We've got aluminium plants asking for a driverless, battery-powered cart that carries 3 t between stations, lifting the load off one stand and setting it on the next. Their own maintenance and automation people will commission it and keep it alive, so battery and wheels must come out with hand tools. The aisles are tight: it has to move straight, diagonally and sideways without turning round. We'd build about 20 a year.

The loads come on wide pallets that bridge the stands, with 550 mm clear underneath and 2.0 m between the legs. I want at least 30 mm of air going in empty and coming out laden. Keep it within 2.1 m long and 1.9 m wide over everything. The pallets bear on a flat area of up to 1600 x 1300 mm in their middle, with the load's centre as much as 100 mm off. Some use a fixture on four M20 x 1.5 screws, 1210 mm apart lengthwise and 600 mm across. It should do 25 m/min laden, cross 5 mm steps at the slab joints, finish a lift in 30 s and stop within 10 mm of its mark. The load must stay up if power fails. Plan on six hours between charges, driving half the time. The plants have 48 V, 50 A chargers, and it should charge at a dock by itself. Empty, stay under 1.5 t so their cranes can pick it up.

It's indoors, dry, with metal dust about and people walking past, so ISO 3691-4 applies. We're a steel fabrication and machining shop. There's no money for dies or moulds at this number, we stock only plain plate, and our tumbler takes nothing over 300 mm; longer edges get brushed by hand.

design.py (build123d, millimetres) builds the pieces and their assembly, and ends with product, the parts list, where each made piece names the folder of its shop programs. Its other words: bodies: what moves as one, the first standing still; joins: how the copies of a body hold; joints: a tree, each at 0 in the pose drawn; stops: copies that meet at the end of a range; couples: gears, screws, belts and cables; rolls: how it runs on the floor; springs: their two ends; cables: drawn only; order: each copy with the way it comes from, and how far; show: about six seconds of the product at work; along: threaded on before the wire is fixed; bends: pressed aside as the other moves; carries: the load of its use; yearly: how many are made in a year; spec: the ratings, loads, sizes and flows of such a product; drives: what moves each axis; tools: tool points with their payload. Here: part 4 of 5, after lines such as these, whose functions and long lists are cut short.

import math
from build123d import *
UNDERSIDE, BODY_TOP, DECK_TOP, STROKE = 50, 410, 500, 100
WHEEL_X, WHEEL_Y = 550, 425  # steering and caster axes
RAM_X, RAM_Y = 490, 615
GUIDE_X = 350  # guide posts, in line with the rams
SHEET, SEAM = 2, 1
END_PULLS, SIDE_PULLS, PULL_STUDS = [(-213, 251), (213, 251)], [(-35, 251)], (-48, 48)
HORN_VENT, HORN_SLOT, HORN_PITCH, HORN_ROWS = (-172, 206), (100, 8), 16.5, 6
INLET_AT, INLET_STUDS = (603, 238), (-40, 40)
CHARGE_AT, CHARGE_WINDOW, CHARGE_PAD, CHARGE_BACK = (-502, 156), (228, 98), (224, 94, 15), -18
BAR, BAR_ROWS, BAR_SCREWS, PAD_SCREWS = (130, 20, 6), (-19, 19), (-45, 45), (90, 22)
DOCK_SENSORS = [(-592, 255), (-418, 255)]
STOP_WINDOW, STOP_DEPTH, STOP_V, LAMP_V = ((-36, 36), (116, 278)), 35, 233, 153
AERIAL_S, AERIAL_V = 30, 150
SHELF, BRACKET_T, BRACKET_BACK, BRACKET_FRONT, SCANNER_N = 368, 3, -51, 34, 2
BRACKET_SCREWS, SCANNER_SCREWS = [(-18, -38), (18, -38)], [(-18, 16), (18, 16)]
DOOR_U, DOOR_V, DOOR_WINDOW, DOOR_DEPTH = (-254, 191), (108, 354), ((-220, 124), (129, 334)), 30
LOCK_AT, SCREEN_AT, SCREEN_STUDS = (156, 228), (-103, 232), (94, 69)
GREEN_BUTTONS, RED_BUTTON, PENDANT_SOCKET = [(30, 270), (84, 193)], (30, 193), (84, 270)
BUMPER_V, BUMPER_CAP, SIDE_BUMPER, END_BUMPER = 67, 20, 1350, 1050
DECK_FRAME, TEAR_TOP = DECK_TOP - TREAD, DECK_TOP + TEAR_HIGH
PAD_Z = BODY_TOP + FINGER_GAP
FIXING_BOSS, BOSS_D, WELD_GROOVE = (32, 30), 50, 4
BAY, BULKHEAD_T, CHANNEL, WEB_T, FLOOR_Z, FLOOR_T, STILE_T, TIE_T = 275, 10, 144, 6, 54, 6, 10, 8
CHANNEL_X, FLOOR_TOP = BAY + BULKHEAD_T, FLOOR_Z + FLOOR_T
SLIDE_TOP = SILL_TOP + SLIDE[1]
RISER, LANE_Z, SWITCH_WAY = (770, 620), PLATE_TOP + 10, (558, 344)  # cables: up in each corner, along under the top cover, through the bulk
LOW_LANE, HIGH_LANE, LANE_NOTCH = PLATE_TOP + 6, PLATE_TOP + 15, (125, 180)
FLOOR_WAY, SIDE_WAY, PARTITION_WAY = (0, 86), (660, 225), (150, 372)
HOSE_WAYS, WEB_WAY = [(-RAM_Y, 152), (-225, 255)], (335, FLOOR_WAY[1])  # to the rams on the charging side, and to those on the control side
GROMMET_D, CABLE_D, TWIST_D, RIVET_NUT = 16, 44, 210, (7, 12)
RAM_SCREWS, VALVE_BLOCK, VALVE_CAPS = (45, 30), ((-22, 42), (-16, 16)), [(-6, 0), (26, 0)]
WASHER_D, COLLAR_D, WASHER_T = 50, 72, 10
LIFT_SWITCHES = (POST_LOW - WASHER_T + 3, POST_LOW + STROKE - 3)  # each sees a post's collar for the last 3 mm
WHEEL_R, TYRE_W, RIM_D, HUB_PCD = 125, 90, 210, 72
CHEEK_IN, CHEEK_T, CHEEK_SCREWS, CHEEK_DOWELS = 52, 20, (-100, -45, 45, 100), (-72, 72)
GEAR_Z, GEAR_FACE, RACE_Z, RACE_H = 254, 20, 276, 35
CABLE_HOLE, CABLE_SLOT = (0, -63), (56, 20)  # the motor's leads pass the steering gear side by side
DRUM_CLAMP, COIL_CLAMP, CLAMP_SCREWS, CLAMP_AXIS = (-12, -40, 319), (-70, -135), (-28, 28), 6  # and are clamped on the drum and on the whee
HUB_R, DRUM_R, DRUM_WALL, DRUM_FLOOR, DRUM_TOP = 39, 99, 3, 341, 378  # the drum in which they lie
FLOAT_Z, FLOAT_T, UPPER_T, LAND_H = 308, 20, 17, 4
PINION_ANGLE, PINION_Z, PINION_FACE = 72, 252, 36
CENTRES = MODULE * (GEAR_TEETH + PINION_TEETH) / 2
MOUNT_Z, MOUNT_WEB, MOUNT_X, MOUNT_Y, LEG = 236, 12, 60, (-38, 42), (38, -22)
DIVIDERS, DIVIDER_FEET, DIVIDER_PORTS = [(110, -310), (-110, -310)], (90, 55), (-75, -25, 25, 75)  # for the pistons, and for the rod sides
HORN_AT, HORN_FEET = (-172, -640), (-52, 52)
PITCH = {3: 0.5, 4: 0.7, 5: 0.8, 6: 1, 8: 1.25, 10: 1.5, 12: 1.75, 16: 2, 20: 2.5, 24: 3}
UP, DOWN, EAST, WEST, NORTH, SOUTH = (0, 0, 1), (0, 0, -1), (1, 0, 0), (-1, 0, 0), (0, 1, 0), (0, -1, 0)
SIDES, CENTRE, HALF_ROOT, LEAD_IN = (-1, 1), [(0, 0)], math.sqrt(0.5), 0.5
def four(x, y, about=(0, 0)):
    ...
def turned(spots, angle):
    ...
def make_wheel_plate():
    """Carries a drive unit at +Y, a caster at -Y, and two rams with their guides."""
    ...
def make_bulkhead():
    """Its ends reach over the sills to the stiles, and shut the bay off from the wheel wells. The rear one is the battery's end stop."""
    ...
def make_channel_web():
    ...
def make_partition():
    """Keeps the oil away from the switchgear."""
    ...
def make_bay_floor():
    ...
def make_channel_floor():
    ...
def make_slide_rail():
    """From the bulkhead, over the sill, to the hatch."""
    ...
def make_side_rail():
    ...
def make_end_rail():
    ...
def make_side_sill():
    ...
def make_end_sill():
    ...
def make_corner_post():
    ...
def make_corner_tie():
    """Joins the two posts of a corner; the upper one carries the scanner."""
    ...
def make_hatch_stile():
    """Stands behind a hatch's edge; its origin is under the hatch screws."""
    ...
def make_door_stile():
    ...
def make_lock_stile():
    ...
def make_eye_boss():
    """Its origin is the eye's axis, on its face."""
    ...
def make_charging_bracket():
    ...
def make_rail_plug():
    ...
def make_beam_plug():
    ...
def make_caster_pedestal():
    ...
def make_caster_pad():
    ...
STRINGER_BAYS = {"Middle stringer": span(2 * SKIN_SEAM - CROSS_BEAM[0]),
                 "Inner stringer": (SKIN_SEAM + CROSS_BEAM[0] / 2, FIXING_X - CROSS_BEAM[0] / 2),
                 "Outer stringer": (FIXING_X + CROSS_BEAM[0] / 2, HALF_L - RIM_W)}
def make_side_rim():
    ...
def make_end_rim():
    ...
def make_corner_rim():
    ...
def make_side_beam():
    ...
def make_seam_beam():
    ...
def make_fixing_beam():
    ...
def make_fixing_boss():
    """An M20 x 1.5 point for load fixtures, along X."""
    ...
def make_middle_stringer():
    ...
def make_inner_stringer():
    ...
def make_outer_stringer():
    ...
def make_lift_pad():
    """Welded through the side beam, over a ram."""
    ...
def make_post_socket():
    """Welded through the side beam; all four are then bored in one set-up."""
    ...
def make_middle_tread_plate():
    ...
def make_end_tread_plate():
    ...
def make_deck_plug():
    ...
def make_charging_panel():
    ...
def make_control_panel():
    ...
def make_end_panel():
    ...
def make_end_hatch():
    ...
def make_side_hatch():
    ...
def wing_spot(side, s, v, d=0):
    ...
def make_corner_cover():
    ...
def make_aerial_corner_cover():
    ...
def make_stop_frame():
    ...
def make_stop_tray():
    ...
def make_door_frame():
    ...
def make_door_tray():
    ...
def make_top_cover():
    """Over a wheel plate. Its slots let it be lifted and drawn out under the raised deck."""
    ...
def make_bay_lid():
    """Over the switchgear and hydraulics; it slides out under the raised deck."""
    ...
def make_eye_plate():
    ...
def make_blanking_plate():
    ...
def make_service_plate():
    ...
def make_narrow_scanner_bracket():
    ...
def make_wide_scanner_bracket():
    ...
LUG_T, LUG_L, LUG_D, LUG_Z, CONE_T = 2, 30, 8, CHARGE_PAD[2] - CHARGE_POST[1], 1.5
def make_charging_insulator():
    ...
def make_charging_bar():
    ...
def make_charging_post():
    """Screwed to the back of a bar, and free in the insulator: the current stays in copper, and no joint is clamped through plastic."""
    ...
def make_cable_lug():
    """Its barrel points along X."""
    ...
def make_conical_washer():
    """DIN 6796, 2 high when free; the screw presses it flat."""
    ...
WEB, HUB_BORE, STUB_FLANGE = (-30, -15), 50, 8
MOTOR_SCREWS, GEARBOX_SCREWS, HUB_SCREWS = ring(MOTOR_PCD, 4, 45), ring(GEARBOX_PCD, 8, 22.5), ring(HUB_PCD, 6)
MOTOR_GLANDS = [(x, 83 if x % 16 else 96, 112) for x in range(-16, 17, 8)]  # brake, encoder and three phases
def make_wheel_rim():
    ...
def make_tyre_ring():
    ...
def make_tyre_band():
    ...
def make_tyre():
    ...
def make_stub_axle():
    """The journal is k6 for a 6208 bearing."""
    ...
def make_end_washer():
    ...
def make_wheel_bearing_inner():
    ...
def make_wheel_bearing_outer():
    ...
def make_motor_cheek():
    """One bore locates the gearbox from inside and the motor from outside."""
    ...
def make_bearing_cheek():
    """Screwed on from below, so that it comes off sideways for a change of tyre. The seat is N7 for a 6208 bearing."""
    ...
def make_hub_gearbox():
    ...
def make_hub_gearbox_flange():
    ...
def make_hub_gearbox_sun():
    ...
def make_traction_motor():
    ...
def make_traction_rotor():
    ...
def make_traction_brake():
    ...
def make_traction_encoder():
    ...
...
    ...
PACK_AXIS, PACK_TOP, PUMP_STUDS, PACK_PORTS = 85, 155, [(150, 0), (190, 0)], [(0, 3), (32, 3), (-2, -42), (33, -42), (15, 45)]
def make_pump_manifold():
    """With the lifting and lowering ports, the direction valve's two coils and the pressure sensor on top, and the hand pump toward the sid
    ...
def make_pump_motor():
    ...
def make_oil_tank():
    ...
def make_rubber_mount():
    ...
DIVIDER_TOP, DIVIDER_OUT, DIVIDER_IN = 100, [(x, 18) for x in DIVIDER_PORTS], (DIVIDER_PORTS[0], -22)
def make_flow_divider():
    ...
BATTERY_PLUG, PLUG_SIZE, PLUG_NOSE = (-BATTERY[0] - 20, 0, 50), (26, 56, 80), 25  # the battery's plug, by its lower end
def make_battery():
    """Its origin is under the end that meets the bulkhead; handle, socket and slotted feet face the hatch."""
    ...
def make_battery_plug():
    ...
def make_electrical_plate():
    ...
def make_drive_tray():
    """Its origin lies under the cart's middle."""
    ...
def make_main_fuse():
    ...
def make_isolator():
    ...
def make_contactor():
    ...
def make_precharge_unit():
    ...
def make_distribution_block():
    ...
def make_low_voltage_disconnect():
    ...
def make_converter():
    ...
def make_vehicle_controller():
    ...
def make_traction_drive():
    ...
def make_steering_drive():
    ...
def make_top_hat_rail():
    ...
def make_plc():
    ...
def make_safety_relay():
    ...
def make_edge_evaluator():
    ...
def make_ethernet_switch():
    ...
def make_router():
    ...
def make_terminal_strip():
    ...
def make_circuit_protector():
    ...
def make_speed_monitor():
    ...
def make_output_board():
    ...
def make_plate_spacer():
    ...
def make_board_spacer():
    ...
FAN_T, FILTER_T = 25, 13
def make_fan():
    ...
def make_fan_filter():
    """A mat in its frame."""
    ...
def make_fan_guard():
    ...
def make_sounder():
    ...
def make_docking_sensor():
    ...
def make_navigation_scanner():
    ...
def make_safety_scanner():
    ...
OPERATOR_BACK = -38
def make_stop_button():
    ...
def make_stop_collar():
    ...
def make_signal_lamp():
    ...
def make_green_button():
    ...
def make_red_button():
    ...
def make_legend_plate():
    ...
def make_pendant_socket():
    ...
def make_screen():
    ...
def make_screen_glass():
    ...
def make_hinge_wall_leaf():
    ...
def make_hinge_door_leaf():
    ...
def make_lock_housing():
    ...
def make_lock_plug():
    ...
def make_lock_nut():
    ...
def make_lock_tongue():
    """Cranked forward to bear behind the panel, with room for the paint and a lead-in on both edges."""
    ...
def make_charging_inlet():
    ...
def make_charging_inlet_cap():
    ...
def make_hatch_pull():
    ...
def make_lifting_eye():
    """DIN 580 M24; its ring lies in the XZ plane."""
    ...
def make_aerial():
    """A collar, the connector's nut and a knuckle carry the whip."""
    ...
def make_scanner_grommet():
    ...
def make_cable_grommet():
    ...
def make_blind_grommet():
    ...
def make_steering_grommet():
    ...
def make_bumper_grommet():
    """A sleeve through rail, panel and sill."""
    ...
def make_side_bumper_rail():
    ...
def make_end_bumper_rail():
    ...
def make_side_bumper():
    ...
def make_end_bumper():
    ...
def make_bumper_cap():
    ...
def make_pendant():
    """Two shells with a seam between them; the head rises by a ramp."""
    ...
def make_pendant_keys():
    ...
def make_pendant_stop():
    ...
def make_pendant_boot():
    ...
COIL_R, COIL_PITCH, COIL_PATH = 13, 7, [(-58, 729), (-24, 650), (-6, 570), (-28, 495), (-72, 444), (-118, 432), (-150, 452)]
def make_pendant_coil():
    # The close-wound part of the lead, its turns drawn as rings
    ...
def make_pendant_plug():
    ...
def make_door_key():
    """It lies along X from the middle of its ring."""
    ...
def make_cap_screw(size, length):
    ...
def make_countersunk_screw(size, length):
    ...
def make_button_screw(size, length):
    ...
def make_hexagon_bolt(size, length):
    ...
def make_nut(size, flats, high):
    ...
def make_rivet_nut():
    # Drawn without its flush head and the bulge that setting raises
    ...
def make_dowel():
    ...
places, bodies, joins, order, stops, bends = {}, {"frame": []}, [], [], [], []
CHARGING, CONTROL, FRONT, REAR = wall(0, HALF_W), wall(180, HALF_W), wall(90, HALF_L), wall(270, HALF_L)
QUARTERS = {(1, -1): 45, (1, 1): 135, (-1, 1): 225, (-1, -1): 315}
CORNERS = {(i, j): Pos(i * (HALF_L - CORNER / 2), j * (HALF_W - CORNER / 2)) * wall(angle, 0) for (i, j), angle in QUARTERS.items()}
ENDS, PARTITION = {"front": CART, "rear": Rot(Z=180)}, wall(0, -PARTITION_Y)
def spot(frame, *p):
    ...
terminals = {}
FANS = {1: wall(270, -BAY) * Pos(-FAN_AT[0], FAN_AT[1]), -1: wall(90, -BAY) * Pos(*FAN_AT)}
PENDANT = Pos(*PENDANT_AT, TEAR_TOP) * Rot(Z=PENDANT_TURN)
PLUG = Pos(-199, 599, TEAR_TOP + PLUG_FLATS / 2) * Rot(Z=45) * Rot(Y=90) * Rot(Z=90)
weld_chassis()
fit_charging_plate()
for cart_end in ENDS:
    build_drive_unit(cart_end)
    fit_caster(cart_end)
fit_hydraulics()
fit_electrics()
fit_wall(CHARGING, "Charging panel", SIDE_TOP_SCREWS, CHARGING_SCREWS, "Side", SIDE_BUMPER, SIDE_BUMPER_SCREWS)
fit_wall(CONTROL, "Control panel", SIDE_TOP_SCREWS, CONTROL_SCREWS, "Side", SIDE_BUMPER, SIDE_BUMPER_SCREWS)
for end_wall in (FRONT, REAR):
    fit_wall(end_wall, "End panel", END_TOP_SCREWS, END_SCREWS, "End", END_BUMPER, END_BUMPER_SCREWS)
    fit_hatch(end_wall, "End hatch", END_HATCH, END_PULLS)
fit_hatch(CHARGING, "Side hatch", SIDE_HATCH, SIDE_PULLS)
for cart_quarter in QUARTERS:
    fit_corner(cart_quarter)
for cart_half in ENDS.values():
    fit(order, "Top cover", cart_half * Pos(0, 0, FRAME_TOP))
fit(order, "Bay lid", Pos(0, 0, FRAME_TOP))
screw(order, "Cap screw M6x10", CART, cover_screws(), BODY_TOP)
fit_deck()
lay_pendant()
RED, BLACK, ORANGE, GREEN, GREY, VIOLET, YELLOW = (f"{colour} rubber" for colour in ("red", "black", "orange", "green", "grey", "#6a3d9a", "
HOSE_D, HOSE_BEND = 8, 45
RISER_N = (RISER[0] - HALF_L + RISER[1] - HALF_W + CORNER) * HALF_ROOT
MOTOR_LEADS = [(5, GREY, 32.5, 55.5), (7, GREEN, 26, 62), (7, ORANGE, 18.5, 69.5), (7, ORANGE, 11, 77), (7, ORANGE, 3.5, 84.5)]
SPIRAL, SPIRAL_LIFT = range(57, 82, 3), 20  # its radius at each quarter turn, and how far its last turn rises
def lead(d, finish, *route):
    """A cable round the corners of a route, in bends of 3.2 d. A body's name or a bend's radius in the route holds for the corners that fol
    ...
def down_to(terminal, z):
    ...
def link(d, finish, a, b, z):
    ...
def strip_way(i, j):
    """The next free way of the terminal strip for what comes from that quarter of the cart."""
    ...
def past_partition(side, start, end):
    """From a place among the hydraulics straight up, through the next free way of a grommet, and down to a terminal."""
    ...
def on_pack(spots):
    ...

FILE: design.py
def wire_power():
    fuse, isolator, precharge, bus, converter = (terminals[f"{name}-1"] for name in ("Main fuse", "Isolator", "Precharge unit", "Distribution block", "Converter"))
    first, second, pump, dock, inlet = (terminals[f"Contactor-{k}"] for k in range(1, 6))
    disconnect, (supply, *channels) = terminals["Low voltage disconnect-1"], terminals["Circuit protector-1"]
    plus, minus = bus[:9], bus[9:]

    def from_battery(y, z, x):
        """Down from the plug, along under the battery and through the bulkhead."""
        plug = (BATTERY_PLUG[0] - CHANNEL_X, y, SLIDE_TOP + BATTERY_PLUG[2])
        return *down_to(plug, z)[::-1], (x, y, z)

    lead(12, RED, *from_battery(10, 90, -222), (-222, 400, 90), (-222, 490, 175), (-222, 570, 175), *down_to(fuse[0], 175))
    lead(12, BLACK, *from_battery(-10, 90, -222), (-222, -10, 200), *down_to(minus[0], 200))
    lead(5, VIOLET, *from_battery(0, 101, -240), (-240, 0, 220), *down_to(terminals["Vehicle controller-1"][1], 220))
    for a, b, z in ((fuse[1], isolator[0], 185), (isolator[1], first[0], 260), (first[1], second[0], 195), (second[1], plus[0], 195)):
        link(12, RED, a, b, z)
    link(4, RED, first[1], precharge[0], 175)
    link(4, RED, precharge[1], plus[1], 160)
    link(6, RED, isolator[3], disconnect[0], 272)
    link(6, RED, disconnect[1], converter[0], 184)
    link(4, BLACK, minus[1], disconnect[2], 212)
    link(6, BLACK, minus[1], converter[1], 205)
    link(6, GREY, converter[2], supply, 215)
    for k, channel in enumerate(channels):
        link(4, GREY, channel, strip_way(1, SIDES[k % 2]), 188 + 5 * k)
    link(7, RED, plus[2], pump[0], 180)
    for finish, stud, end in zip((BLACK, RED), on_pack(PUMP_STUDS), (minus[2], pump[1])):
        lead(7, finish, *past_partition(1, stud, end))
    for k, (d, name, ends) in enumerate(((7, "Traction drive-1", (5, 6)), (7, "Traction drive-2", (5, 6)), (4, "Steering drive-1", (0, 1)), (4, "Steering drive-2", (0, 1)))):
        for finish, way, end in zip((RED, BLACK), (plus[5 + k], minus[5 + k]), ends):
            link(d, finish, way, terminals[name][end], 290 - 18 * k - 8 * (finish == BLACK))
    link(8, RED, isolator[2], inlet[1], 284)
    link(8, RED, inlet[1], dock[1], 185)
    y, z = SIDE_WAY
    for off, v, finish, end in zip((-5, 5), BAR_ROWS, (BLACK, RED), (minus[3], dock[0])):
        lug = spot(CHARGING, CHARGE_AT[0] + LUG_L, CHARGE_AT[1] + v, CHARGE_BACK + LUG_Z - LUG_D / 2 - 0.5)
        lead(8, finish, lug, (-440, *lug[1:]), (-330, -y, z - 8 + off), *past_partition(-1, (-238 - off, -y, z - 8 + off), end))
    x, mouth, level = spot(CONTROL, *INLET_AT, -40)
    for off, d, finish, end in ((-10, 8, BLACK, minus[4]), (0, 8, RED, inlet[0]), (10, 4, YELLOW, strip_way(-1, 1)), (16, 4, GREY, inlet[2])):
        lead(d, finish, (x + off, mouth, level), (x + off, y + off, level), (-330, y + off, z), (-215, y + off, z), (-215, y + off, 305 + off), *down_to(end, 305 + off))


def wire_controls():
    plc, relay, edges, switch, router, controller, board = (terminals[f"{name}-1"] for name in (
        "PLC", "Safety relay", "Edge evaluator", "Ethernet switch", "Router", "Vehicle controller", "Output board"))
    first, second, pump, dock = (terminals[f"Contactor-{k}"] for k in range(1, 5))
    disconnect, monitor = terminals["Low voltage disconnect-1"], terminals["Speed monitor-1"]
    chain = [terminals[name] for name in ("Steering drive-1", "Traction drive-1", "Traction drive-2", "Steering drive-2")]
    for finish, start, into, z in ((VIOLET, controller[3], -4, 205), (YELLOW, relay[-1], -2, 215)):
        lead(5, finish, *down_to(start, z + 100)[::-1], (220, chain[0][into][1], z + 100), *down_to(chain[0][into], z + 100))
        for a, b in zip(chain, chain[1:]):
            link(5, finish, a[into + 1], b[into], z)
    for drive, end, z in zip(chain[1:3], monitor[2:], (323, 331)):
        lead(6, GREEN, *down_to(drive[7], z)[::-1], (220, drive[7][1], z), *down_to(end, z))
    link(4, YELLOW, monitor[1], relay[4], 252)
    link(4, GREY, plc[4], disconnect[4], 200)
    for k, (port, end) in enumerate(zip(switch[4:], (plc[2], controller[2], router[2]))):
        link(5, GREEN, port, end, 200 + 6 * k)
    for k, (finish, end) in enumerate([(GREY, end) for end in (plc[0], plc[1], controller[0], relay[0], edges[2], monitor[0], switch[0], router[3], board[0])]
                                      + [(YELLOW, end) for end in (*relay[1:3], relay[5])]):
        link(6, finish, strip_way(-1 if end[0] < 0 else 1, -1), end, 215 + 7 * (k % 4))
    link(4, YELLOW, edges[1], relay[3], 205)
    for k, (start, end) in enumerate(zip(relay[6:], (*first[2:], *second[2:], terminals["Precharge unit-1"][2]))):
        link(4, YELLOW, start, end, 222 + 5 * k)
    link(6, GREY, plc[3], board[1], 250)
    lamps, sounder, lift, lower, *coils, front_fan, rear_fan = board[2:]
    link(4, GREY, lamps, strip_way(1, -1), 246)
    for k, (start, contactor) in enumerate(zip(coils, (pump, dock))):
        link(4, GREY, start, contactor[2], 168 + 5 * k)
    lead(4, GREY, *past_partition(-1, (*HORN_AT, HORN_VENT[1] + 42), sounder))
    for d, side, start, end in zip((5, 5, 4), (-1, 1, 1), on_pack(PACK_PORTS[2:]), (lift, lower, strip_way(-1, -1))):
        lead(d, GREY, *past_partition(side, start, end))
    for fan, end in zip(FANS.values(), (front_fan, rear_fan)):
        link(4, BLACK, spot(fan, 0, 60, FILTER_T + FAN_T / 2), end, 325)
    for k, z in enumerate(LIFT_SWITCHES):
        x = GUIDE_X - COLLAR_D / 2 - 84
        lead(4, BLACK, (x, -RAM_Y, z), (x - 30, -RAM_Y, z), *past_partition(1, (x - 60 + 30 * k, -RAM_Y + 35, z - 15 * k), strip_way(1, -1)))
    y, z = SIDE_WAY
    for k, (u, v) in enumerate(DOCK_SENSORS):
        level = z + 6 + 6 * k
        lead(4, BLACK, spot(CHARGING, u, v, -64), (u, -y - 10, v), (u + 60, -y - 10, level), (-330, -y, level), *past_partition(-1, (-250 - 6 * k, -y, level), strip_way(-1, -1)))
    lead(4, YELLOW, spot(CONTROL, 0, BUMPER_V, 10), (0, 679, BUMPER_V), (100, 679, BUMPER_V), (100, 679, 130), (100, 620, 240), *down_to(edges[0], 240))
    lead(4, YELLOW, spot(CHARGING, 0, BUMPER_V, 10), *past_partition(1, (0, -640, BUMPER_V), edges[4]))
    for i, face, end in ((1, FRONT, edges[5]), (-1, REAR, edges[3])):
        lead(4, YELLOW, spot(face, 0, BUMPER_V, 10), (i * 320, 0, BUMPER_V), (i * 295, 0, 74), (i * 258, 0, 74), (i * 258, 0, 350), *down_to(end, 350))
    back = SHEET - DOOR_DEPTH + OPERATOR_BACK
    on, off = GREEN_BUTTONS[0], (RED_BUTTON[0], RED_BUTTON[1] + 5)
    lead(4, GREY, "door", *[spot(CONTROL, *p) for p in ((*on, back), (*on, -82), (*off, -82), (*off, back))])
    # Each of the door's five leads comes down beside the hinges, and hangs in a loop that lets the door open fully
    for k, (d, finish, (u, v, n), depth, end) in enumerate((
            (6, GREY, (-150, 260, -60), -84, strip_way(1, 1)), (6, YELLOW, (*PENDANT_SOCKET, back), -98, strip_way(1, 1)),
            (5, GREEN, (-150, 240, -60), -80, switch[1]), (4, YELLOW, (*GREEN_BUTTONS[1], back), -90, strip_way(1, 1)),
            (4, GREY, (*RED_BUTTON, back), -84, disconnect[3]))):
        side, low, x = -234 + 10 * k, 135 + 8 * k, 125 + 10 * k
        route = ((u, v, n), (u, v, depth), (side, 250 - 8 * k, depth), (side, 205, -50), (side, low, -50))
        lead(d, finish, "door", *[spot(CONTROL, *p) for p in route], "frame", (x, 680, low), (x, 680, 335), *down_to(end, 335))


def along_plate(i, j, x, y, z):
    """From a corner along the end of the wheel plate, and beside the channel through the bulkhead's notch."""
    return (i * x, j * 560, z), (i * x, j * y, z), (i * 240, j * y, z)


def wire_corner(i, j):
    """The navigation scanners stand over the drive units, the safety scanners and the aerials over the casters."""
    corner, drives = CORNERS[i, j], i == j

    def to(k, end):
        return *along_plate(i, j, 775 - 7 * k, 140 + 7 * k, HIGH_LANE), *down_to(end, HIGH_LANE)

    head = [spot(corner, 0, LANE_Z, n) for n in (SCANNER_N - (26 if drives else 31), -66)]
    lead(6, GREEN if drives else YELLOW, *head, (i * 798, j * 605, HIGH_LANE), *to(0, terminals["Ethernet switch-1"][2 + (i > 0)] if drives else strip_way(i, 1)))
    for k, (v, n, finish) in enumerate(((STOP_V, RISER_N + 8, YELLOW), (LAMP_V, RISER_N - 8, GREY)), 1):
        lead(5, finish, spot(corner, 0, v, SHEET - STOP_DEPTH + OPERATOR_BACK), spot(corner, 0, v, n), spot(corner, 0, HIGH_LANE, n), *to(k, strip_way(i, 1)))
    if drives:
        end, (x, y) = "front" if i > 0 else "rear", STEER_SWITCHES[1]
        unit = ENDS[end] * Pos(WHEEL_X, WHEEL_Y)
        lead(4, BLACK, f"{end} slider", *[spot(unit, *p) for p in ((x, y, GEAR_Z + 83), (x, y, 351), (x + 16, y + 50, 351))],
             "frame", spot(corner, 0, 345, RISER_N), spot(corner, 0, HIGH_LANE, RISER_N), *to(3, strip_way(i, 1)))
    else:
        inside = [spot(corner, *wing_spot(-1, AERIAL_S, AERIAL_V, d)) for d in (10, 40)]
        lead(3, BLACK, *inside, spot(corner, -9, AERIAL_V, RISER_N), spot(corner, -9, HIGH_LANE, RISER_N), *to(3, terminals["Router-1"][i > 0]))


def wire_drive_unit(end, number):
    i = 1 if end == "front" else -1
    unit, corner = ENDS[end] * Pos(WHEEL_X, WHEEL_Y), CORNERS[i, i]
    traction, steering = terminals[f"Traction drive-{number}"], terminals[f"Steering drive-{number}"]

    def across_bay(terminal, z):
        return (120, 0.8 * terminal[1], z), *down_to(terminal, z)

    # The motor's five leads are tied into a flat band, clamped on the carrier and on the wheel plate. Between the clamps it stands on edge in the drum,
    # as a spiral of 2 3/4 turns. Steering takes 0.35 turn each way, of 0.45 until it lies on the wall and 0.7 until it lies on the hub: the leads bend,
    # on 6 d at least, and are not twisted. The last half turn climbs out, and takes up the wheel's travel.
    rising, clamped = CABLE_HOLE[1] - 2, DRUM_CLAMP[1] - CLAMP_AXIS
    for (d, finish, high, r), (x, y, w), terminal in zip(MOTOR_LEADS, MOTOR_GLANDS, traction[4::-1]):
        z, shifted, sides = DRUM_FLOOR + high, x + DRUM_CLAMP[0], [-clamped, *SPIRAL]
        rise = [(x, -w, WHEEL_R + y), (x, rising, WHEEL_R + y), (x, rising, DRUM_Z + 3), (shifted, clamped, DRUM_Z + 17), (shifted, clamped, z)]
        route = [f"{end} carrier", *[spot(unit, *p) for p in rise]]
        for k, (before, after) in enumerate(zip(sides, sides[1:]), 1):
            last = k == len(SPIRAL)
            route += ["frame"] * (k == 6) + [30 if k == 1 else before - 1 - 11 * last, spot(unit, *turned([(after, -before)], 90 * (k - 1))[0], z + SPIRAL_LIFT * last)]
        route += [r - 4, spot(unit, r, r, LOW_LANE), spot(unit, -r, r, LOW_LANE), 3.2 * d]
        if i > 0:
            lead(d, finish, *route, (WHEEL_X - r, terminal[1], LOW_LANE), *down_to(terminal, LOW_LANE))
        else:
            lead(d, finish, *route, (r - WHEEL_X, -88 - r, LOW_LANE), (-230, -88 - r, LOW_LANE), *across_bay(terminal, 325))
    mount = unit * Rot(Z=PINION_ANGLE - 90) * Pos(0, CENTRES, MOUNT_Z)
    for k, (d, finish, (_, y, z)) in enumerate(zip((7, 6), (ORANGE, GREEN), STEER_PLUGS)):
        u, terminal, out = (-9, 9)[k], steering[2 + k], y + 24 + 8 * k
        rise = [f"{end} slider", spot(mount, 0, y, z), spot(mount, 0, out, z), spot(mount, 0, out, 50 - 12 * k), "frame", spot(corner, u, 296 - 12 * k, RISER_N), spot(corner, u, LANE_Z, RISER_N)]
        lane = along_plate(i, i, 765 - 9 * k, 129 + 7 * k, LOW_LANE)
        if i > 0:
            lead(d, finish, *rise, lane[0], (lane[0][0], terminal[1], LOW_LANE), (715, terminal[1], LOW_LANE), (675, terminal[1], 352), *down_to(terminal, 352))
        else:
            lead(d, finish, *rise, *lane, *across_bay(terminal, 336))
    (x, y), (lane, level) = STEER_SWITCHES[0], (SWITCH_WAY[0] - WHEEL_Y, SWITCH_WAY[1])
    route = [f"{end} slider", *[spot(unit, *p) for p in ((x, y, GEAR_Z + 83), (x, y, 351), (x - 25, lane, 351))], "frame", spot(unit, -255, lane, level)]
    inside = spot(unit, -305, lane, level)
    lead(4, BLACK, *route, *((inside, *down_to(strip_way(1, 1), level)) if i > 0 else past_partition(-1, inside, strip_way(-1, -1))))


def lay_hoses():
    """DN4 thermoplastic hose, 32.5 MPa, least bend radius 40, with G1/4 ends that have 45 mm of straight: to the pistons through one
    divider, and to the rod sides through the other. None enters the switchgear's bay; those of the control side cross under the slide rails."""
    pistons, rod_sides = ([(x + i, y + j, FLOOR_TOP + DIVIDER_TOP) for i, j in (*DIVIDER_OUT, DIVIDER_IN)] for x, y in DIVIDERS)
    for port, end in zip(on_pack(PACK_PORTS), (rod_sides.pop(), pistons.pop())):
        lead(HOSE_D, BLACK, HOSE_BEND, *down_to(port, 330)[::-1], *down_to(end, 330))
    (near_y, near_z), (far_y, far_z) = HOSE_WAYS
    for off, ends, port in zip((-6, 6), (pistons, rod_sides), RAM_PORTS):
        for (i, j), end in zip(((-1, 1), (-1, -1), (1, -1), (1, 1)), ends):
            if j > 0:
                x, low, z = i * (WEB_WAY[0] - off), 69 + 0.75 * off, far_z - off
                wall_x = i * (CHANNEL_X + 5)
                run = [(wall_x, RAM_Y, port), (wall_x, 545, port), (wall_x, 450, low), (wall_x, 270, low), (x, 180, 75), (x, far_y, 75), (x, far_y, z), (i * 235, far_y, z)]
            else:
                x, low, z = 228 if i > 0 else -222 - off, near_z + off, 280 + off
                run = [(i * 400, near_y, port), (i * 320, near_y, low), (x, near_y, low)]
                run += [(x, near_y, z), (-110, -520, z)] if i < 0 else [(x, -490, low), (x, -400, z), (end[0], -400, z)]
            lead(HOSE_D, BLACK, HOSE_BEND, (i * (RAM_X + VALVE_BLOCK[0][0] - 6), j * RAM_Y, port), *run, *down_to(end, z))


def lay_pendant_lead():
    z = TEAR_TOP + COIL_R
    lead(6, BLACK, "deck", spot(PENDANT, -134, 0, 27), spot(PENDANT, -160, 0, 27), (-42, 800, z + 6), (-72, 760, z), (*COIL_PATH[0], z))
    lead(6, BLACK, "deck", (*COIL_PATH[-1], z), (-170, 472, z), (-215, 480, z - 8), (-232, 530, z - 8), spot(PLUG, 0, 0, -30), spot(PLUG, 0, 0, 0))
    lead(2, "steel", "deck", spot(PENDANT, -8, 0, 62), (-40, 775, z + 14), (-125, 735, z + 6), spot(PLUG, 0, 0, 80), spot(PLUG, 0, 0, 56))


wire_power()
wire_controls()
for cart_quarter in QUARTERS:
    wire_corner(*cart_quarter)
wire_drive_unit("front", 1)
wire_drive_unit("rear", 2)
lay_hoses()
lay_pendant_lead()


def copies(piece, shape):
    return [at * shape for at in places[piece]]


if __name__ == "__main__":
    assembly = Compound(children=[
        *copies("Bay floor", make_bay_floor()),  # Bay floor
        *copies("Bulkhead", make_bulkhead()),  # Bulkhead
        *copies("Channel floor", make_channel_floor()),  # Channel floor
        *copies("Slide rail", make_slide_rail()),  # Slide rail
        *copies("Channel web", make_channel_web()),  # Channel web
        *copies("End sill", make_end_sill()),  # End sill
        *copies("Wheel plate", make_wheel_plate()),  # Wheel plate
        *copies("Caster pedestal", make_caster_pedestal()),  # Caster pedestal
        *copies("Caster pad", make_caster_pad()),  # Caster pad
        *copies("Partition", make_partition()),  # Partition
        *copies("Side sill", make_side_sill()),  # Side sill
        *copies("Charging bracket", make_charging_bracket()),  # Charging bracket
        *copies("Corner post", make_corner_post()),  # Corner post
        *copies("Hatch stile", make_hatch_stile()),  # Hatch stile
        *copies("Side rail", make_side_rail()),  # Side rail
        *copies("Eye boss", make_eye_boss()),  # Eye boss
        *copies("Door stile", make_door_stile()),  # Door stile
        *copies("Lock stile", make_lock_stile()),  # Lock stile
        *copies("End rail", make_end_rail()),  # End rail
        *copies("Corner tie", make_corner_tie()),  # Corner tie
        *copies("Rail plug", make_rail_plug()),  # Rail plug
        *copies("Cable grommet", make_cable_grommet()),  # Cable grommet
        *copies("Steering grommet", make_steering_grommet()),  # Steering grommet
        *copies("Blind grommet", make_blind_grommet()),  # Blind grommet
        *copies("Rivet nut", make_rivet_nut()),  # Rivet nut
        *copies("Charging insulator", make_charging_insulator()),  # Charging insulator
        *copies("Charging bar", make_charging_bar()),  # Charging bar
        *copies("Charging post", make_charging_post()),  # Charging post
        *copies("Cable lug", make_cable_lug()),  # Cable lug
        *copies("Conical washer", make_conical_washer()),  # Conical washer
        *copies("Docking sensor", make_docking_sensor()),  # Docking sensor
        *copies("Hub gearbox", make_hub_gearbox()),  # Hub gearbox
        *copies("Hub gearbox flange", make_hub_gearbox_flange()),  # Hub gearbox flange
        *copies("Hub gearbox sun", make_hub_gearbox_sun()),  # Hub gearbox sun
        *copies("Wheel rim", make_wheel_rim()),  # Wheel rim
        *copies("Tyre band", make_tyre_band()),  # Tyre band
        *copies("Tyre", make_tyre()),  # Tyre
        *copies("Tyre ring", make_tyre_ring()),  # Tyre ring
        *copies("Stub axle", make_stub_axle()),  # Stub axle
        *copies("Motor cheek", make_motor_cheek()),  # Motor cheek
        *copies("Traction motor", make_traction_motor()),  # Traction motor
        *copies("Traction brake", make_traction_brake()),  # Traction brake
        *copies("Traction encoder", make_traction_encoder()),  # Traction encoder
        *copies("Traction rotor", make_traction_rotor()),  # Traction rotor
        *copies("Wheel bearing inner", make_wheel_bearing_inner()),  # Wheel bearing inner
        *copies("Wheel bearing outer", make_wheel_bearing_outer()),  # Wheel bearing outer
        *copies("Bearing cheek", make_bearing_cheek()),  # Bearing cheek
        *copies("End washer", make_end_washer()),  # End washer
        *copies("Dowel", make_dowel()),  # Dowel
        *copies("Steering gear", make_steering_gear()),  # Steering gear
        *copies("Steering dog", make_steering_dog()),  # Steering dog
        *copies("Slewing inner ring", make_slewing_inner_ring()),  # Slewing inner ring
        *copies("Slewing outer ring", make_slewing_outer_ring()),  # Slewing outer ring
        *copies("Cable drum", make_cable_drum()),  # Cable drum
        *copies("Threaded insert", make_threaded_insert()),  # Threaded insert
        *copies("Compression limiter", make_compression_limiter()),  # Compression limiter
        *copies("Floating plate", make_floating_plate()),  # Floating plate
        *copies("Spring cup", make_spring_cup()),  # Spring cup
        *copies("Steering switch", make_steering_switch()),  # Steering switch
        *copies("Suspension buffer", make_suspension_buffer()),  # Suspension buffer
        *copies("Proximity switch", make_proximity_switch()),  # Proximity switch
        *copies("Steering stop", make_steering_stop()),  # Steering stop
        *copies("Guide housing", make_guide_housing()),  # Guide housing
        *copies("Guide bush", make_guide_bush()),  # Guide bush
        *copies("Floating bush", make_floating_bush()),  # Floating bush
        *copies("Grease nipple", make_grease_nipple()),  # Grease nipple
        *copies("Steering gearbox", make_steering_gearbox()),  # Steering gearbox
        *copies("Steering motor", make_steering_motor()),  # Steering motor
        *copies("Steering encoder", make_steering_encoder()),  # Steering encoder
        *copies("Steering shaft", make_steering_shaft()),  # Steering shaft
        *copies("Steering rotor", make_steering_rotor()),  # Steering rotor
        *copies("Steering mount", make_steering_mount()),  # Steering mount
        *copies("Pinion key", make_pinion_key()),  # Pinion key
        *copies("Steering pinion", make_steering_pinion()),  # Steering pinion
        *copies("Pinion washer", make_pinion_washer()),  # Pinion washer
        *copies("Suspension spring", make_suspension_spring()),  # Suspension spring
        *copies("Spring washer", make_spring_washer()),  # Spring washer
        *copies("Upper plate", make_upper_plate()),  # Upper plate
        *copies("Suspension shaft", make_suspension_shaft()),  # Suspension shaft
        *copies("Spring rod", make_spring_rod()),  # Spring rod
        *copies("Cable clamp", make_cable_clamp()),  # Cable clamp
        *copies("Caster wheel", make_caster_wheel()),  # Caster wheel
        *copies("Caster tread", make_caster_tread()),  # Caster tread
        *copies("Caster plate", make_caster_plate()),  # Caster plate

        *copies("Caster fork", make_caster_fork()),  # Caster fork
        *copies("Caster arm", make_caster_arm()),  # Caster arm
        *copies("Caster spring", make_caster_spring()),  # Caster spring
        *copies("Lift cylinder", make_lift_cylinder()),  # Lift cylinder
        *copies("Lift rod", make_lift_rod()),  # Lift rod
        *copies("Post bush", make_post_bush()),  # Post bush
        *copies("Rubber mount", make_rubber_mount()),  # Rubber mount
        *copies("Pump manifold", make_pump_manifold()),  # Pump manifold
        *copies("Pump motor", make_pump_motor()),  # Pump motor
        *copies("Oil tank", make_oil_tank()),  # Oil tank
        *copies("Flow divider", make_flow_divider()),  # Flow divider
        *copies("Plate spacer", make_plate_spacer()),  # Plate spacer
        *copies("Electrical plate", make_electrical_plate()),  # Electrical plate
        *copies("Main fuse", make_main_fuse()),  # Main fuse
        *copies("Isolator", make_isolator()),  # Isolator
        *copies("Contactor", make_contactor()),  # Contactor
        *copies("Precharge unit", make_precharge_unit()),  # Precharge unit
        *copies("Distribution block", make_distribution_block()),  # Distribution block
        *copies("Low voltage disconnect", make_low_voltage_disconnect()),  # Low voltage disconnect
        *copies("Converter", make_converter()),  # Converter
        *copies("Vehicle controller", make_vehicle_controller()),  # Vehicle controller
        *copies("Top hat rail", make_top_hat_rail()),  # Top hat rail
        *copies("PLC", make_plc()),  # PLC
        *copies("Safety relay", make_safety_relay()),  # Safety relay
        *copies("Edge evaluator", make_edge_evaluator()),  # Edge evaluator
        *copies("Ethernet switch", make_ethernet_switch()),  # Ethernet switch
        *copies("Router", make_router()),  # Router
        *copies("Terminal strip", make_terminal_strip()),  # Terminal strip
        *copies("Circuit protector", make_circuit_protector()),  # Circuit protector
        *copies("Speed monitor", make_speed_monitor()),  # Speed monitor
        *copies("Board spacer", make_board_spacer()),  # Board spacer
        *copies("Output board", make_output_board()),  # Output board
        *copies("Drive tray", make_drive_tray()),  # Drive tray
        *copies("Traction drive", make_traction_drive()),  # Traction drive
        *copies("Steering drive", make_steering_drive()),  # Steering drive
        *copies("Battery", make_battery()),  # Battery
        *copies("Battery plug", make_battery_plug()),  # Battery plug
        *copies("Fan filter", make_fan_filter()),  # Fan filter
        *copies("Fan", make_fan()),  # Fan
        *copies("Fan guard", make_fan_guard()),  # Fan guard
        *copies("Sounder", make_sounder()),  # Sounder
        *copies("Charging panel", make_charging_panel()),  # Charging panel
        *copies("Service plate", make_service_plate()),  # Service plate
        *copies("Side bumper rail", make_side_bumper_rail()),  # Side bumper rail
        *copies("Bumper grommet", make_bumper_grommet()),  # Bumper grommet
        *copies("Side bumper", make_side_bumper()),  # Side bumper
        *copies("Bumper cap", make_bumper_cap()),  # Bumper cap
        *copies("Eye plate", make_eye_plate()),  # Eye plate
        *copies("Lifting eye", make_lifting_eye()),  # Lifting eye
        *copies("Control panel", make_control_panel()),  # Control panel
        *copies("Charging inlet", make_charging_inlet()),  # Charging inlet
        *copies("Charging inlet cap", make_charging_inlet_cap()),  # Charging inlet cap
        *copies("Door frame", make_door_frame()),  # Door frame
        *copies("Door tray", make_door_tray()),  # Door tray
        *copies("Screen", make_screen()),  # Screen
        *copies("Screen glass", make_screen_glass()),  # Screen glass
        *copies("Legend plate", make_legend_plate()),  # Legend plate
        *copies("Green button", make_green_button()),  # Green button
        *copies("Red button", make_red_button()),  # Red button
        *copies("Pendant socket", make_pendant_socket()),  # Pendant socket
        *copies("Lock housing", make_lock_housing()),  # Lock housing
        *copies("Lock plug", make_lock_plug()),  # Lock plug
        *copies("Lock nut", make_lock_nut()),  # Lock nut
        *copies("Hinge wall leaf", make_hinge_wall_leaf()),  # Hinge wall leaf
        *copies("Hinge door leaf", make_hinge_door_leaf()),  # Hinge door leaf
        *copies("Lock tongue", make_lock_tongue()),  # Lock tongue
        *copies("Blanking plate", make_blanking_plate()),  # Blanking plate
        *copies("End panel", make_end_panel()),  # End panel
        *copies("End bumper rail", make_end_bumper_rail()),  # End bumper rail
        *copies("End bumper", make_end_bumper()),  # End bumper
        *copies("End hatch", make_end_hatch()),  # End hatch
        *copies("Hatch pull", make_hatch_pull()),  # Hatch pull
        *copies("Side hatch", make_side_hatch()),  # Side hatch
        *copies("Wide scanner bracket", make_wide_scanner_bracket()),  # Wide scanner bracket
        *copies("Scanner grommet", make_scanner_grommet()),  # Scanner grommet
        *copies("Safety scanner", make_safety_scanner()),  # Safety scanner
        *copies("Aerial corner cover", make_aerial_corner_cover()),  # Aerial corner cover
        *copies("Aerial", make_aerial()),  # Aerial
        *copies("Stop frame", make_stop_frame()),  # Stop frame
        *copies("Stop tray", make_stop_tray()),  # Stop tray
        *copies("Stop collar", make_stop_collar()),  # Stop collar
        *copies("Stop button", make_stop_button()),  # Stop button
        *copies("Signal lamp", make_signal_lamp()),  # Signal lamp
        *copies("Narrow scanner bracket", make_narrow_scanner_bracket()),  # Narrow scanner bracket
        *copies("Navigation scanner", make_navigation_scanner()),  # Navigation scanner
        *copies("Corner cover", make_corner_cover()),  # Corner cover
        *copies("Top cover", make_top_cover()),  # Top cover
        *copies("Bay lid", make_bay_lid()),  # Bay lid
        *copies("Fixing beam", make_fixing_beam()),  # Fixing beam
        *copies("Seam beam", make_seam_beam()),  # Seam beam
        *copies("Middle stringer", make_middle_stringer()),  # Middle stringer
        *copies("Inner stringer", make_inner_stringer()),  # Inner stringer
        *copies("Outer stringer", make_outer_stringer()),  # Outer stringer
        *copies("Fixing boss", make_fixing_boss()),  # Fixing boss
        *copies("Side beam", make_side_beam()),  # Side beam
        *copies("Lift pad", make_lift_pad()),  # Lift pad
        *copies("Post socket", make_post_socket()),  # Post socket
        *copies("Side rim", make_side_rim()),  # Side rim
        *copies("End rim", make_end_rim()),  # End rim
        *copies("Corner rim", make_corner_rim()),  # Corner rim
        *copies("Beam plug", make_beam_plug()),  # Beam plug
        *copies("Guide post", make_guide_post()),  # Guide post
        *copies("Spherical washer", make_spherical_washer()),  # Spherical washer
        *copies("Rod screw", make_rod_screw()),  # Rod screw
        *copies("Post collar", make_post_collar()),  # Post collar
        *copies("Middle tread plate", make_middle_tread_plate()),  # Middle tread plate
        *copies("End tread plate", make_end_tread_plate()),  # End tread plate
        *copies("Deck plug", make_deck_plug()),  # Deck plug
        *copies("Pendant", make_pendant()),  # Pendant
        *copies("Pendant keys", make_pendant_keys()),  # Pendant keys
        *copies("Pendant stop", make_pendant_stop()),  # Pendant stop
        *copies("Pendant boot", make_pendant_boot()),  # Pendant boot
        *copies("Pendant coil", make_pendant_coil()),  # Pendant coil
        *copies("Pendant plug", make_pendant_plug()),  # Pendant plug
        *copies("Door key", make_door_key()),  # Door key
        *copies("Button screw M5x10", make_button_screw(5, 10)),  # Button screw M5x10
        *copies("Button screw M5x20", make_button_screw(5, 20)),  # Button screw M5x20
        *copies("Button screw M6x16", make_button_screw(6, 16)),  # Button screw M6x16
        *copies("Button screw M8x25", make_button_screw(8, 25)),  # Button screw M8x25
        *copies("Cap screw M3x6", make_cap_screw(3, 6)),  # Cap screw M3x6
        *copies("Cap screw M4x8", make_cap_screw(4, 8)),  # Cap screw M4x8
        *copies("Cap screw M4x12", make_cap_screw(4, 12)),  # Cap screw M4x12
        *copies("Cap screw M4x16", make_cap_screw(4, 16)),  # Cap screw M4x16
        *copies("Cap screw M4x50", make_cap_screw(4, 50)),  # Cap screw M4x50
        *copies("Cap screw M5x10", make_cap_screw(5, 10)),  # Cap screw M5x10
        *copies("Cap screw M5x16", make_cap_screw(5, 16)),  # Cap screw M5x16
        *copies("Cap screw M6x10", make_cap_screw(6, 10)),  # Cap screw M6x10
        *copies("Cap screw M6x12", make_cap_screw(6, 12)),  # Cap screw M6x12
        *copies("Cap screw M6x16", make_cap_screw(6, 16)),  # Cap screw M6x16
        *copies("Cap screw M8x16", make_cap_screw(8, 16)),  # Cap screw M8x16
        *copies("Cap screw M8x25", make_cap_screw(8, 25)),  # Cap screw M8x25
        *copies("Cap screw M10x25", make_cap_screw(10, 25)),  # Cap screw M10x25
        *copies("Cap screw M10x30", make_cap_screw(10, 30)),  # Cap screw M10x30
        *copies("Cap screw M10x40", make_cap_screw(10, 40)),  # Cap screw M10x40
        *copies("Cap screw M10x90", make_cap_screw(10, 90)),  # Cap screw M10x90
        *copies("Cap screw M12x25", make_cap_screw(12, 25)),  # Cap screw M12x25
        *copies("Cap screw M12x35", make_cap_screw(12, 35)),  # Cap screw M12x35
        *copies("Cap screw M12x40", make_cap_screw(12, 40)),  # Cap screw M12x40
        *copies("Countersunk screw M4x10", make_countersunk_screw(4, 10)),  # Countersunk screw M4x10
        *copies("Countersunk screw M6x16", make_countersunk_screw(6, 16)),  # Countersunk screw M6x16
        *copies("Countersunk screw M6x20", make_countersunk_screw(6, 20)),  # Countersunk screw M6x20
        *copies("Countersunk screw M12x25", make_countersunk_screw(12, 25)),  # Countersunk screw M12x25
        *copies("Hexagon bolt M12x30", make_hexagon_bolt(12, 30)),  # Hexagon bolt M12x30
        *copies("Nut M4", make_nut(4, 7, 3.2)),  # Nut M4
        *copies("Nut M6", make_nut(6, 10, 5.2)),  # Nut M6
        *copies("Ring nut", make_nut(22, 30, 8)),  # Ring nut
        *copies("Sensor nut", make_nut(18, 24, 4)),  # Sensor nut
        *copies("Steering switch nut", make_nut(8, 13, 4)),  # Steering switch nut
        *copies("Switch nut", make_nut(12, 18, 6)),  # Switch nut
        *copies("Weld nut", make_nut(5, 10, 4)),  # Weld nut
    ])

WHITE, DARK, BLUE = "#e6e9ea paint", "#3a3e46 paint", "#33507a paint"
S235, S355, DC01 = "mild steel S235", "structural steel S355", "steel DC01"


def made(material, finish, *names):
    return {name: {"folder": name.lower().replace(" ", "_"), "material": material, "finish": finish} for name in names}


def bought(name, finish, grams, material="steel", threads=()):
    return {"bought": name, "finish": finish, "grams": grams, "material": material, **({"threads": list(threads)} if threads else {})}


def thread(d, spots, a, b, male=False, pitch=None):
    return [{"male": male, "d": d, "pitch": pitch or PITCH[d], "from": [x, y, a], "to": [x, y, b]} for x, y in spots]


MOTOR = "servo motor 48 V 2 kW 3000 rpm 6.4 N m, 130 flange, with 8 N m spring brake and PL d sine encoder"
HUB = "planetary hub gearbox 80:1, 500 N m rated, 1000 N m peak, 2000 kg"
GEARMOTOR = "servo gearmotor 48 V 400 W 3000 rpm with planetary gearbox 60:1 and absolute encoder"
TYRE, CASTER = "polyurethane press-on tyre 250 x 90 - 210, 1800 kg", "spring-loaded twin-wheel swivel caster 200 mm, polyurethane, 2000 kg, 1.5 kN preload, 2 kN/mm, 10 mm travel"
SLEWING, BEARING = "crossed roller slewing bearing 160 x 295 x 35, sealed", "ball bearing 6208-2RS 40 x 80 x 18"
RAM = "hydraulic cylinder 50/32 x 105, double acting, 16 MPa, with leak-free vented dual counterbalance valve, 12 MPa, 4.5:1"
PACK = "hydraulic power pack 48 V 800 W, 2.4 L/min, 4 L tank, with filter, hand pump, 4/3 valve with manual override, 1.4 L/min lowering regulator, reliefs of 6.3 and 3 MPa"
EDGE, HINGE, LOCK = "rubber safety edge 30 x 48 with end caps, 8k2", "stainless butt hinge 38 x 38", "quarter-turn cam lock 19 mm"
SCREEN, INLET, HANDSET = "touch panel 7 inch 24 V 6 W with Ethernet", "charging inlet 2-pole 60 V 50 A with pilot and auxiliary contacts and cap", "pendant station, seven buttons and emergency stop, 24 V"
OPERATOR = thread(22, CENTRE, 0, -14, True, 1)
STANDARDS = {"Cap screw": "ISO4762", "Countersunk screw": "ISO10642", "Button screw": "ISO7380", "Hexagon bolt": "ISO4017", "Nut": "ISO4032"}

pieces = {
    **made(S355, DARK, "Wheel plate", "Bulkhead", "Eye boss", "Narrow scanner bracket", "Wide scanner bracket"),
    **made(S235, DARK, "Channel web", "Bay floor", "Channel floor", "Slide rail", "Side rail", "End rail", "Side sill", "End sill", "Corner post", "Corner tie",
           "Hatch stile", "Door stile", "Lock stile", "Charging bracket", "Caster pedestal", "Caster pad", "Partition"),
    **made(S355, WHITE, "Side beam", "Seam beam", "Fixing beam", "Fixing boss", "Lift pad", "Post socket"),
    **made(S235, WHITE, "Side rim", "End rim", "Corner rim", *STRINGER_BAYS),
    **made(S235, "#232225 paint", "Middle tread plate", "End tread plate"),
    **made(DC01, WHITE, "Charging panel", "Control panel", "End panel", "End hatch", "Side hatch", "Top cover", "Bay lid", "Blanking plate"),
    **made(DC01, DARK, "Corner cover", "Aerial corner cover", "Stop frame", "Stop tray", "Door frame", "Door tray"),
    **made(DC01, "#7d7e72 paint", "Service plate"),
    **made("stainless steel 304", "stainless steel", "Eye plate"),
    **made("phenolic laminate", "#12a564 plastic", "Charging insulator"),
    **made("copper", "copper", "Charging bar", "Charging post"),
    **made("PA12", "black plastic", "Cable drum"),
    **made("galvanised steel DX51D", "zinc steel", "Electrical plate", "Drive tray"),
    **made(S355, BLUE, "Motor cheek", "Bearing cheek", "Floating plate", "Upper plate"),
    **made("steel C45", "blackened steel", "Wheel rim", "Stub axle", "Steering stop", "Guide housing", "Spring cup", "End washer", "Post collar"),
    **made(S235, "zinc steel", "Steering dog", "Pinion washer", "Tyre ring"),
    **made(S355, "zinc steel", "Spring washer"),
    **made("alloy steel 42CrMo4", "steel", "Steering gear"),
    **made("case-hardening steel 16MnCr5", "steel", "Steering pinion"),
    **made("alloy steel 42CrMo4", "chrome", "Suspension shaft", "Guide post"),
    **made("phosphor bronze", "bronze", "Guide bush", "Floating bush", "Post bush"),
    **made("aluminium 6061-T6", "aluminium", "Steering mount"),
    **made("spring steel", "yellow paint", "Suspension spring"),
    **made("FR4", "green plastic", "Output board"),
    "Tyre band": bought(TYRE, "steel", 2400),
    "Tyre": bought(TYRE, "#b5482a rubber", 1200, "TPU"),
    "Hub gearbox": bought(HUB, "grey paint", 5200, threads=thread(8, GEARBOX_SCREWS, CHEEK_IN, CHEEK_IN - 17)),
    "Hub gearbox flange": bought(HUB, "steel", 2000, threads=thread(10, HUB_SCREWS, WEB[1], WEB[1] + 20)),
    "Hub gearbox sun": bought(HUB, "steel", 350),
    "Traction motor": bought(MOTOR, "black paint", 6000, "aluminium"),
    "Traction rotor": bought(MOTOR, "steel", 2800),
    "Traction brake": bought(MOTOR, "zinc steel", 2000),
    "Traction encoder": bought(MOTOR, "red plastic", 200, "PA6"),
    "Wheel bearing inner": bought(BEARING, "steel", 120),
    "Wheel bearing outer": bought(BEARING, "steel", 250),
    "Slewing inner ring": bought(SLEWING, "steel", 4900),
    "Slewing outer ring": bought(SLEWING, "steel", 6500, threads=thread(10, OUTER_SCREWS, RACE_H, 0)),
    "Steering gearbox": bought(GEARMOTOR, "aluminium", 2000, threads=thread(6, STEER_SCREWS, 0, -14)),
    "Steering shaft": bought(GEARMOTOR, "steel", 550, threads=thread(6, CENTRE, PINION_Z - MOUNT_Z + PINION_FACE - 1, PINION_Z - MOUNT_Z + PINION_FACE - 17)),
    "Steering motor": bought(GEARMOTOR, "black paint", 850, "aluminium"),
    "Steering encoder": bought(GEARMOTOR, "red plastic", 100, "PA6"),
    "Steering rotor": bought(GEARMOTOR, "steel", 500),
    "Pinion key": bought("parallel key DIN 6885 A 6 x 6 x 28", "steel", 8),
    "Dowel": {"bought": "ISO2338 8x24"},
    "Spring rod": bought("shoulder screw ISO 7379 16 x 120, M12", "blackened steel", 235, threads=thread(12, CENTRE, 0, -18, True)),
    "Suspension buffer": bought("polyurethane buffer 50 x 39, 1 kN/mm, with M10 stud", "#b5482a rubber", 130, "TPU", thread(10, CENTRE, 0, -16, True)),
    "Grease nipple": bought("grease nipple DIN 71412 C M6, 90 deg", "zinc steel", 8, threads=thread(6, CENTRE, 0, -5.5, True)),
    "Cable clamp": bought("flat cable clamp, 40 wide, with rubber insert", "black plastic", 10, "PA6"),
    "Threaded insert": {"bought": "INSERT M4x8"},
    "Compression limiter": bought("headed compression limiter for M6, 9 x 6", "brass", 3, "brass"),
    "Cable lug": bought("tubular cable lug 10 mm2, M6", "copper", 6, "copper"),
    "Conical washer": bought("conical spring washer DIN 6796, M6", "zinc steel", 1.4),
    "Steering switch": bought("inductive proximity switch M8 x 1, flush, 24 V, 2 mm, normally closed", "nickel", 18, "brass", thread(8, CENTRE, 80, 0, True, 1)),
    "Steering switch nut": {"bought": "ISO4035 M8x1"},
    "Proximity switch": bought("inductive proximity switch M12 x 1, 24 V, 4 mm, normally closed", "nickel", 35, "brass", thread(12, CENTRE, 80, 0, True, 1)),
    "Switch nut": {"bought": "ISO4035 M12x1"},
    "Caster plate": bought(CASTER, "zinc steel", 6000),
    "Caster fork": bought(CASTER, "zinc steel", 5500),
    "Caster arm": bought(CASTER, "zinc steel", 3300),
    "Caster spring": bought(CASTER, "#b5482a rubber", 85, "TPU"),
    "Caster wheel": bought(CASTER, "grey paint", 5000, "cast iron"),
    "Caster tread": bought(CASTER, "#b5482a rubber", 500, "TPU"),
    "Lift cylinder": bought(RAM, WHITE, 4300),
    "Lift rod": bought(RAM, "chrome", 1550, threads=thread(12, CENTRE, ROD_TOP, ROD_TOP - 24)),
    "Spherical washer": bought("spherical washer and seat DIN 6319 C and D, M16", "blackened steel", 30),
    "Rod screw": bought("shoulder screw ISO 7379 16 x 30, M12", "blackened steel", 95, threads=thread(12, CENTRE, 0, -18, True)),
    "Pump manifold": bought(PACK, "aluminium", 6000, "aluminium"),
    "Pump motor": bought(PACK, "black paint", 6500),
    "Oil tank": bought(PACK, "black paint", 5000),
    "Rubber mount": bought("rubber mount 25 x 20, M6 x 6 stud and M6 nut", "black rubber", 25, threads=thread(6, CENTRE, 0, -6, True) + thread(6, CENTRE, 20, 12)),
    "Flow divider": bought("hydraulic gear flow divider, four sections of 0.25 cm3, with phase reliefs of 11 MPa and free-return checks, G1/4", "aluminium", 4500, "aluminium"),
    "Battery": bought("LiFePO4 battery 51.2 V 120 Ah, with management board, protection, 250 A fuse, thermistors and socket", "#2b5fa8 paint", 70000),
    "Battery plug": bought("battery plug 175 A, keyed, with two signal pins and handle", "blue plastic", 250, "PC"),
    "Main fuse": bought("fuse 160 A 80 V in holder", "black plastic", 250, "PA6"),
    "Isolator": bought("battery isolator switch 250 A with fused taps of 10 A and 63 A", "red plastic", 400, "PA6"),
    "Contactor": bought("DC contactor 200 A 80 V, 400 A for 60 s, coil 24 V, with mirror contact", "black plastic", 650, "PA6"),
    "Precharge unit": bought("precharge resistor 22 ohm 50 W with relay, coil 24 V", "aluminium", 250, "aluminium"),
    "Distribution block": bought("two-pole fused distribution block 250 A", "grey plastic", 900, "PA6"),
    "Low voltage disconnect": bought("latching low-voltage disconnect 48 V 20 A, with on and off inputs, 2 mA when off", "black plastic", 250, "PA6"),
    "Converter": bought("DC-DC converter 48 V to 24 V 350 W", "aluminium", 900, "aluminium"),
    "Vehicle controller": bought("AGV navigation controller 24 V 20 W with tilt sensor", "dark grey paint", 1100, "aluminium"),
    "Traction drive": bought("servo drive 48 V 60 A, 120 A peak, CAN, with safe torque off, brake output and encoder loop-through", "black paint", 1500, "aluminium"),
    "Steering drive": bought("servo drive 48 V 15 A, 30 A peak, CAN, with safe torque off", "black paint", 500, "aluminium"),
    "Top hat rail": bought("DIN rail EN 60715 35 x 7.5 x 410", "zinc steel", 135),
    "PLC": bought("PLC 24 V 8 W, 24 inputs and 16 outputs, Ethernet, clip for DIN rail", "dark grey plastic", 550, "PA6"),
    "Safety relay": bought("programmable safety relay 24 V 5 W, PL e, 24 inputs and 8 outputs, clip for DIN rail", "yellow plastic", 450, "PA6"),
    "Edge evaluator": bought("evaluator for four 8k2 safety edges 24 V 3 W, two-channel output, clip for DIN rail", "yellow plastic", 250, "PA6"),
    "Ethernet switch": bought("Ethernet switch, seven ports with PoE, 24 V 15 W, clip for DIN rail", "dark grey paint", 450, "aluminium"),
    "Router": bought("5G and Wi-Fi router 24 V 6 W, clip for DIN rail", "blue plastic", 400, "PA6"),
    "Terminal strip": bought("multi-level terminal blocks, 50 ways, clip for DIN rail", "grey plastic", 580, "PA6"),
    "Circuit protector": bought("electronic circuit protector 24 V, eight channels of 1 to 4 A, clip for DIN rail", "grey plastic", 250, "PA6"),
    "Speed monitor": bought("safe speed monitor for two sine encoders 24 V 3 W, PL d, clip for DIN rail", "yellow plastic", 280, "PA6"),
    "Plate spacer": bought("hexagon spacer M6 x 15, male and female", "zinc steel", 16, threads=thread(6, CENTRE, 0, -8, True) + thread(6, CENTRE, 15, 2)),
    "Board spacer": bought("hexagon spacer M3 x 10, male and female", "brass", 2, "brass", thread(3, CENTRE, 0, -6, True) + thread(3, CENTRE, 10, 2)),
    "Fan": bought("fan 120 x 25, 24 V 6 W", "black plastic", 190, "PBT-GF30"),
    "Fan filter": bought("filter mat in frame for a 120 mm fan", "grey plastic", 45, "PP"),
    "Fan guard": bought("wire finger guard for a 120 mm fan", "nickel", 35),
    "Sounder": bought("sounder 24 V 3 W on bracket", "black plastic", 350, "ABS"),
    "Docking sensor": bought("infrared docking sensor M18 x 1, 24 V", "black plastic", 45, "PA6", thread(18, CENTRE, 0, -60, True, 1)),
    "Sensor nut": bought("sensor lock nut M18 x 1", "nickel", 6, "brass", thread(18, CENTRE, 0, 4, False, 1)),
    "Navigation scanner": bought("laser navigation scanner 270 deg, Ethernet with PoE, 4 W", "black plastic", 200, "PC", thread(4, [(u, SCANNER_N - n) for u, n in SCANNER_SCREWS], 0, 10)),
    "Safety scanner": bought("safety laser scanner 270 deg, 24 V 4 W, two switching outputs, three fields chosen by inputs", "black plastic", 280, "PC", thread(4, [(u, SCANNER_N - n) for u, n in SCANNER_SCREWS], 0, 10)),
    "Stop button": bought("emergency stop button 22 mm, 40 mm head", "#d8262c plastic", 40, "PA6", OPERATOR),
    "Stop collar": bought("emergency stop legend ring 60 mm", "#e3c91e plastic", 5, "PA6"),
    "Signal lamp": bought("LED dome lamp 50 mm, 24 V 1.5 W", "#eeeaf6 plastic", 45, "PC", OPERATOR),
    "Ring nut": bought("lock nut M22 x 1", "black plastic", 3, "PA6", thread(22, CENTRE, 0, 8, False, 1)),
    "Weld nut": bought("hexagon weld nut DIN 929 M5", "steel", 1.5, threads=thread(5, CENTRE, 0, 4)),
    "Rivet nut": bought("blind rivet nut M5, 7 x 12, flush head", "zinc steel", 2, threads=thread(5, CENTRE, 0, -RIVET_NUT[1])),
    "Cable grommet": bought("edge grommet for a 44 mm hole", "black rubber", 4, "rubber EPDM"),
    "Steering grommet": bought("edge trim for a 210 mm hole", "black rubber", 22, "rubber EPDM"),
    "Blind grommet": bought("blind grommet for a 44 mm hole", "black rubber", 7, "rubber EPDM"),
    "Rail plug": bought("ribbed plug for box tube 80 x 40", "black plastic", 12, "LDPE"),
    "Beam plug": bought("ribbed plug for box tube 90 x 60", "black plastic", 16, "LDPE"),
    "Scanner grommet": bought("open grommet for a 16 mm hole", "black rubber", 2, "rubber EPDM"),
    "Bumper grommet": bought("sleeve grommet 10 x 5 x 62", "black rubber", 5, "rubber EPDM"),
    "Green button": bought("push button 22 mm, green", "#19a874 plastic", 20, "PA6", OPERATOR),
    "Red button": bought("push button 22 mm, red", "#d8262c plastic", 20, "PA6", OPERATOR),
    "Legend plate": bought("legend plate for 22 mm operators", "white plastic", 2, "PA6"),
    "Pendant socket": bought("circular panel socket 22 mm, 12 pins, keyed, with bridging contacts", "nickel", 35, "brass", OPERATOR),
    "Screen": bought(SCREEN, "#45484e plastic", 520, "ABS", thread(4, four(*SCREEN_STUDS), 0, -8, True)),
    "Screen glass": bought(SCREEN, "#7c7f84 plastic", 40, "PC"),
    "Hinge wall leaf": bought(HINGE, "stainless steel", 20, "stainless steel 304"),
    "Hinge door leaf": bought(HINGE, "stainless steel", 16, "stainless steel 304"),
    "Lock housing": bought(LOCK, "chrome", 22, "zinc", thread(19, CENTRE, 0, -14, True, 1)),
    "Lock plug": bought(LOCK, "chrome", 18, "zinc", thread(4, CENTRE, -16, -7)),
    "Lock nut": bought("cam lock nut M19 x 1", "zinc steel", 5, threads=thread(19, CENTRE, 0, -4, False, 1)),
    "Door key": bought("key for quarter-turn lock, on a ring", "chrome", 9, "zinc"),
    "Lock tongue": bought("cranked cam for quarter-turn lock", "zinc steel", 13),
    "Charging inlet": bought(INLET, "#62666a plastic", 180, "PA6", thread(4, [(u, 0) for u in INLET_STUDS], 0, -8, True)),
    "Charging inlet cap": bought(INLET, "black plastic", 35, "PA6"),
    "Hatch pull": bought("recessed pull 110 x 55, stainless", "stainless steel", 130, "stainless steel 304", thread(4, [(u, 0) for u in PULL_STUDS], 0, -8, True)),
    "Lifting eye": bought("eye bolt DIN 580 M24", "zinc steel", 870, threads=thread(24, CENTRE, 0, -36, True)),
    "Aerial": bought("Wi-Fi stub aerial with bulkhead mount", "black plastic", 25, "ABS", thread(6, CENTRE, 0, -10, True)),
    "Side bumper rail": bought("aluminium mounting rail for safety edge, 1350 long", "aluminium", 430, "aluminium"),
    "End bumper rail": bought("aluminium mounting rail for safety edge, 1050 long", "aluminium", 340, "aluminium"),
    "Side bumper": bought(EDGE, "#1f2024 rubber", 1250, "rubber EPDM"),
    "End bumper": bought(EDGE, "#1f2024 rubber", 970, "rubber EPDM"),
    "Bumper cap": bought(EDGE, "#1f2024 rubber", 30, "rubber EPDM"),
    "Deck plug": bought("blanking plug M20 x 1.5, low head", "black plastic", 4, "PA6", thread(20, CENTRE, 0, -8, True, 1.5)),
    "Pendant": bought(HANDSET, "#f7c600 plastic", 480, "ABS"),
    "Pendant keys": bought(HANDSET, "black plastic", 50, "ABS"),
    "Pendant stop": bought(HANDSET, "#d8262c plastic", 15, "ABS"),
    "Pendant boot": bought(HANDSET, "black rubber", 45, "rubber EPDM"),
    "Pendant coil": bought("coiled lead, 12 cores, 3 m extended", "black plastic", 220, "PVC"),
    "Pendant plug": bought("circular plug, 12 pins, keyed", "nickel", 45, "brass"),
    **{name: {"bought": f"{STANDARDS[kind]} {size}", "finish": "zinc steel"} for name in places for kind, _, size in [name.rpartition(" ")] if kind in STANDARDS},
}
pieces["Bulkhead"]["threads"] = thread(12, [(-RAM_Y, z) for z in LIFT_SWITCHES], BULKHEAD_T, 0, pitch=1)
pieces["Floating plate"]["threads"] = thread(8, STEER_SWITCHES, FLOAT_T, 0, pitch=1)
pieces["Fixing boss"]["threads"] = [{"male": False, "d": 20, "pitch": 1.5, "from": [-FIXING_BOSS[1] / 2, 0, 0], "to": [FIXING_BOSS[1] / 2, 0, 0]}]
pieces["Charging bracket"]["threads"] = thread(18, DOCK_SENSORS, FLOOR_T, 0, pitch=1)

joints = [{"name": "lift", "type": "slide", "on": "frame", "moves": "deck", "at": [RAM_X, RAM_Y, PAD_Z], "axis": UP, "range": [0, STROKE]}]
# Four 50 mm pistons at 5 MPa, and at the relief valve's 6.3 MPa. One ram is named for all four, and their counterbalance valves are the brake
drives = [{"joint": "lift", "by": ["Lift cylinder-1", "Lift rod-1"], "rated": 39000, "peak": 49000, "speed": 5, "brake": True}]
couples, springs = [], []
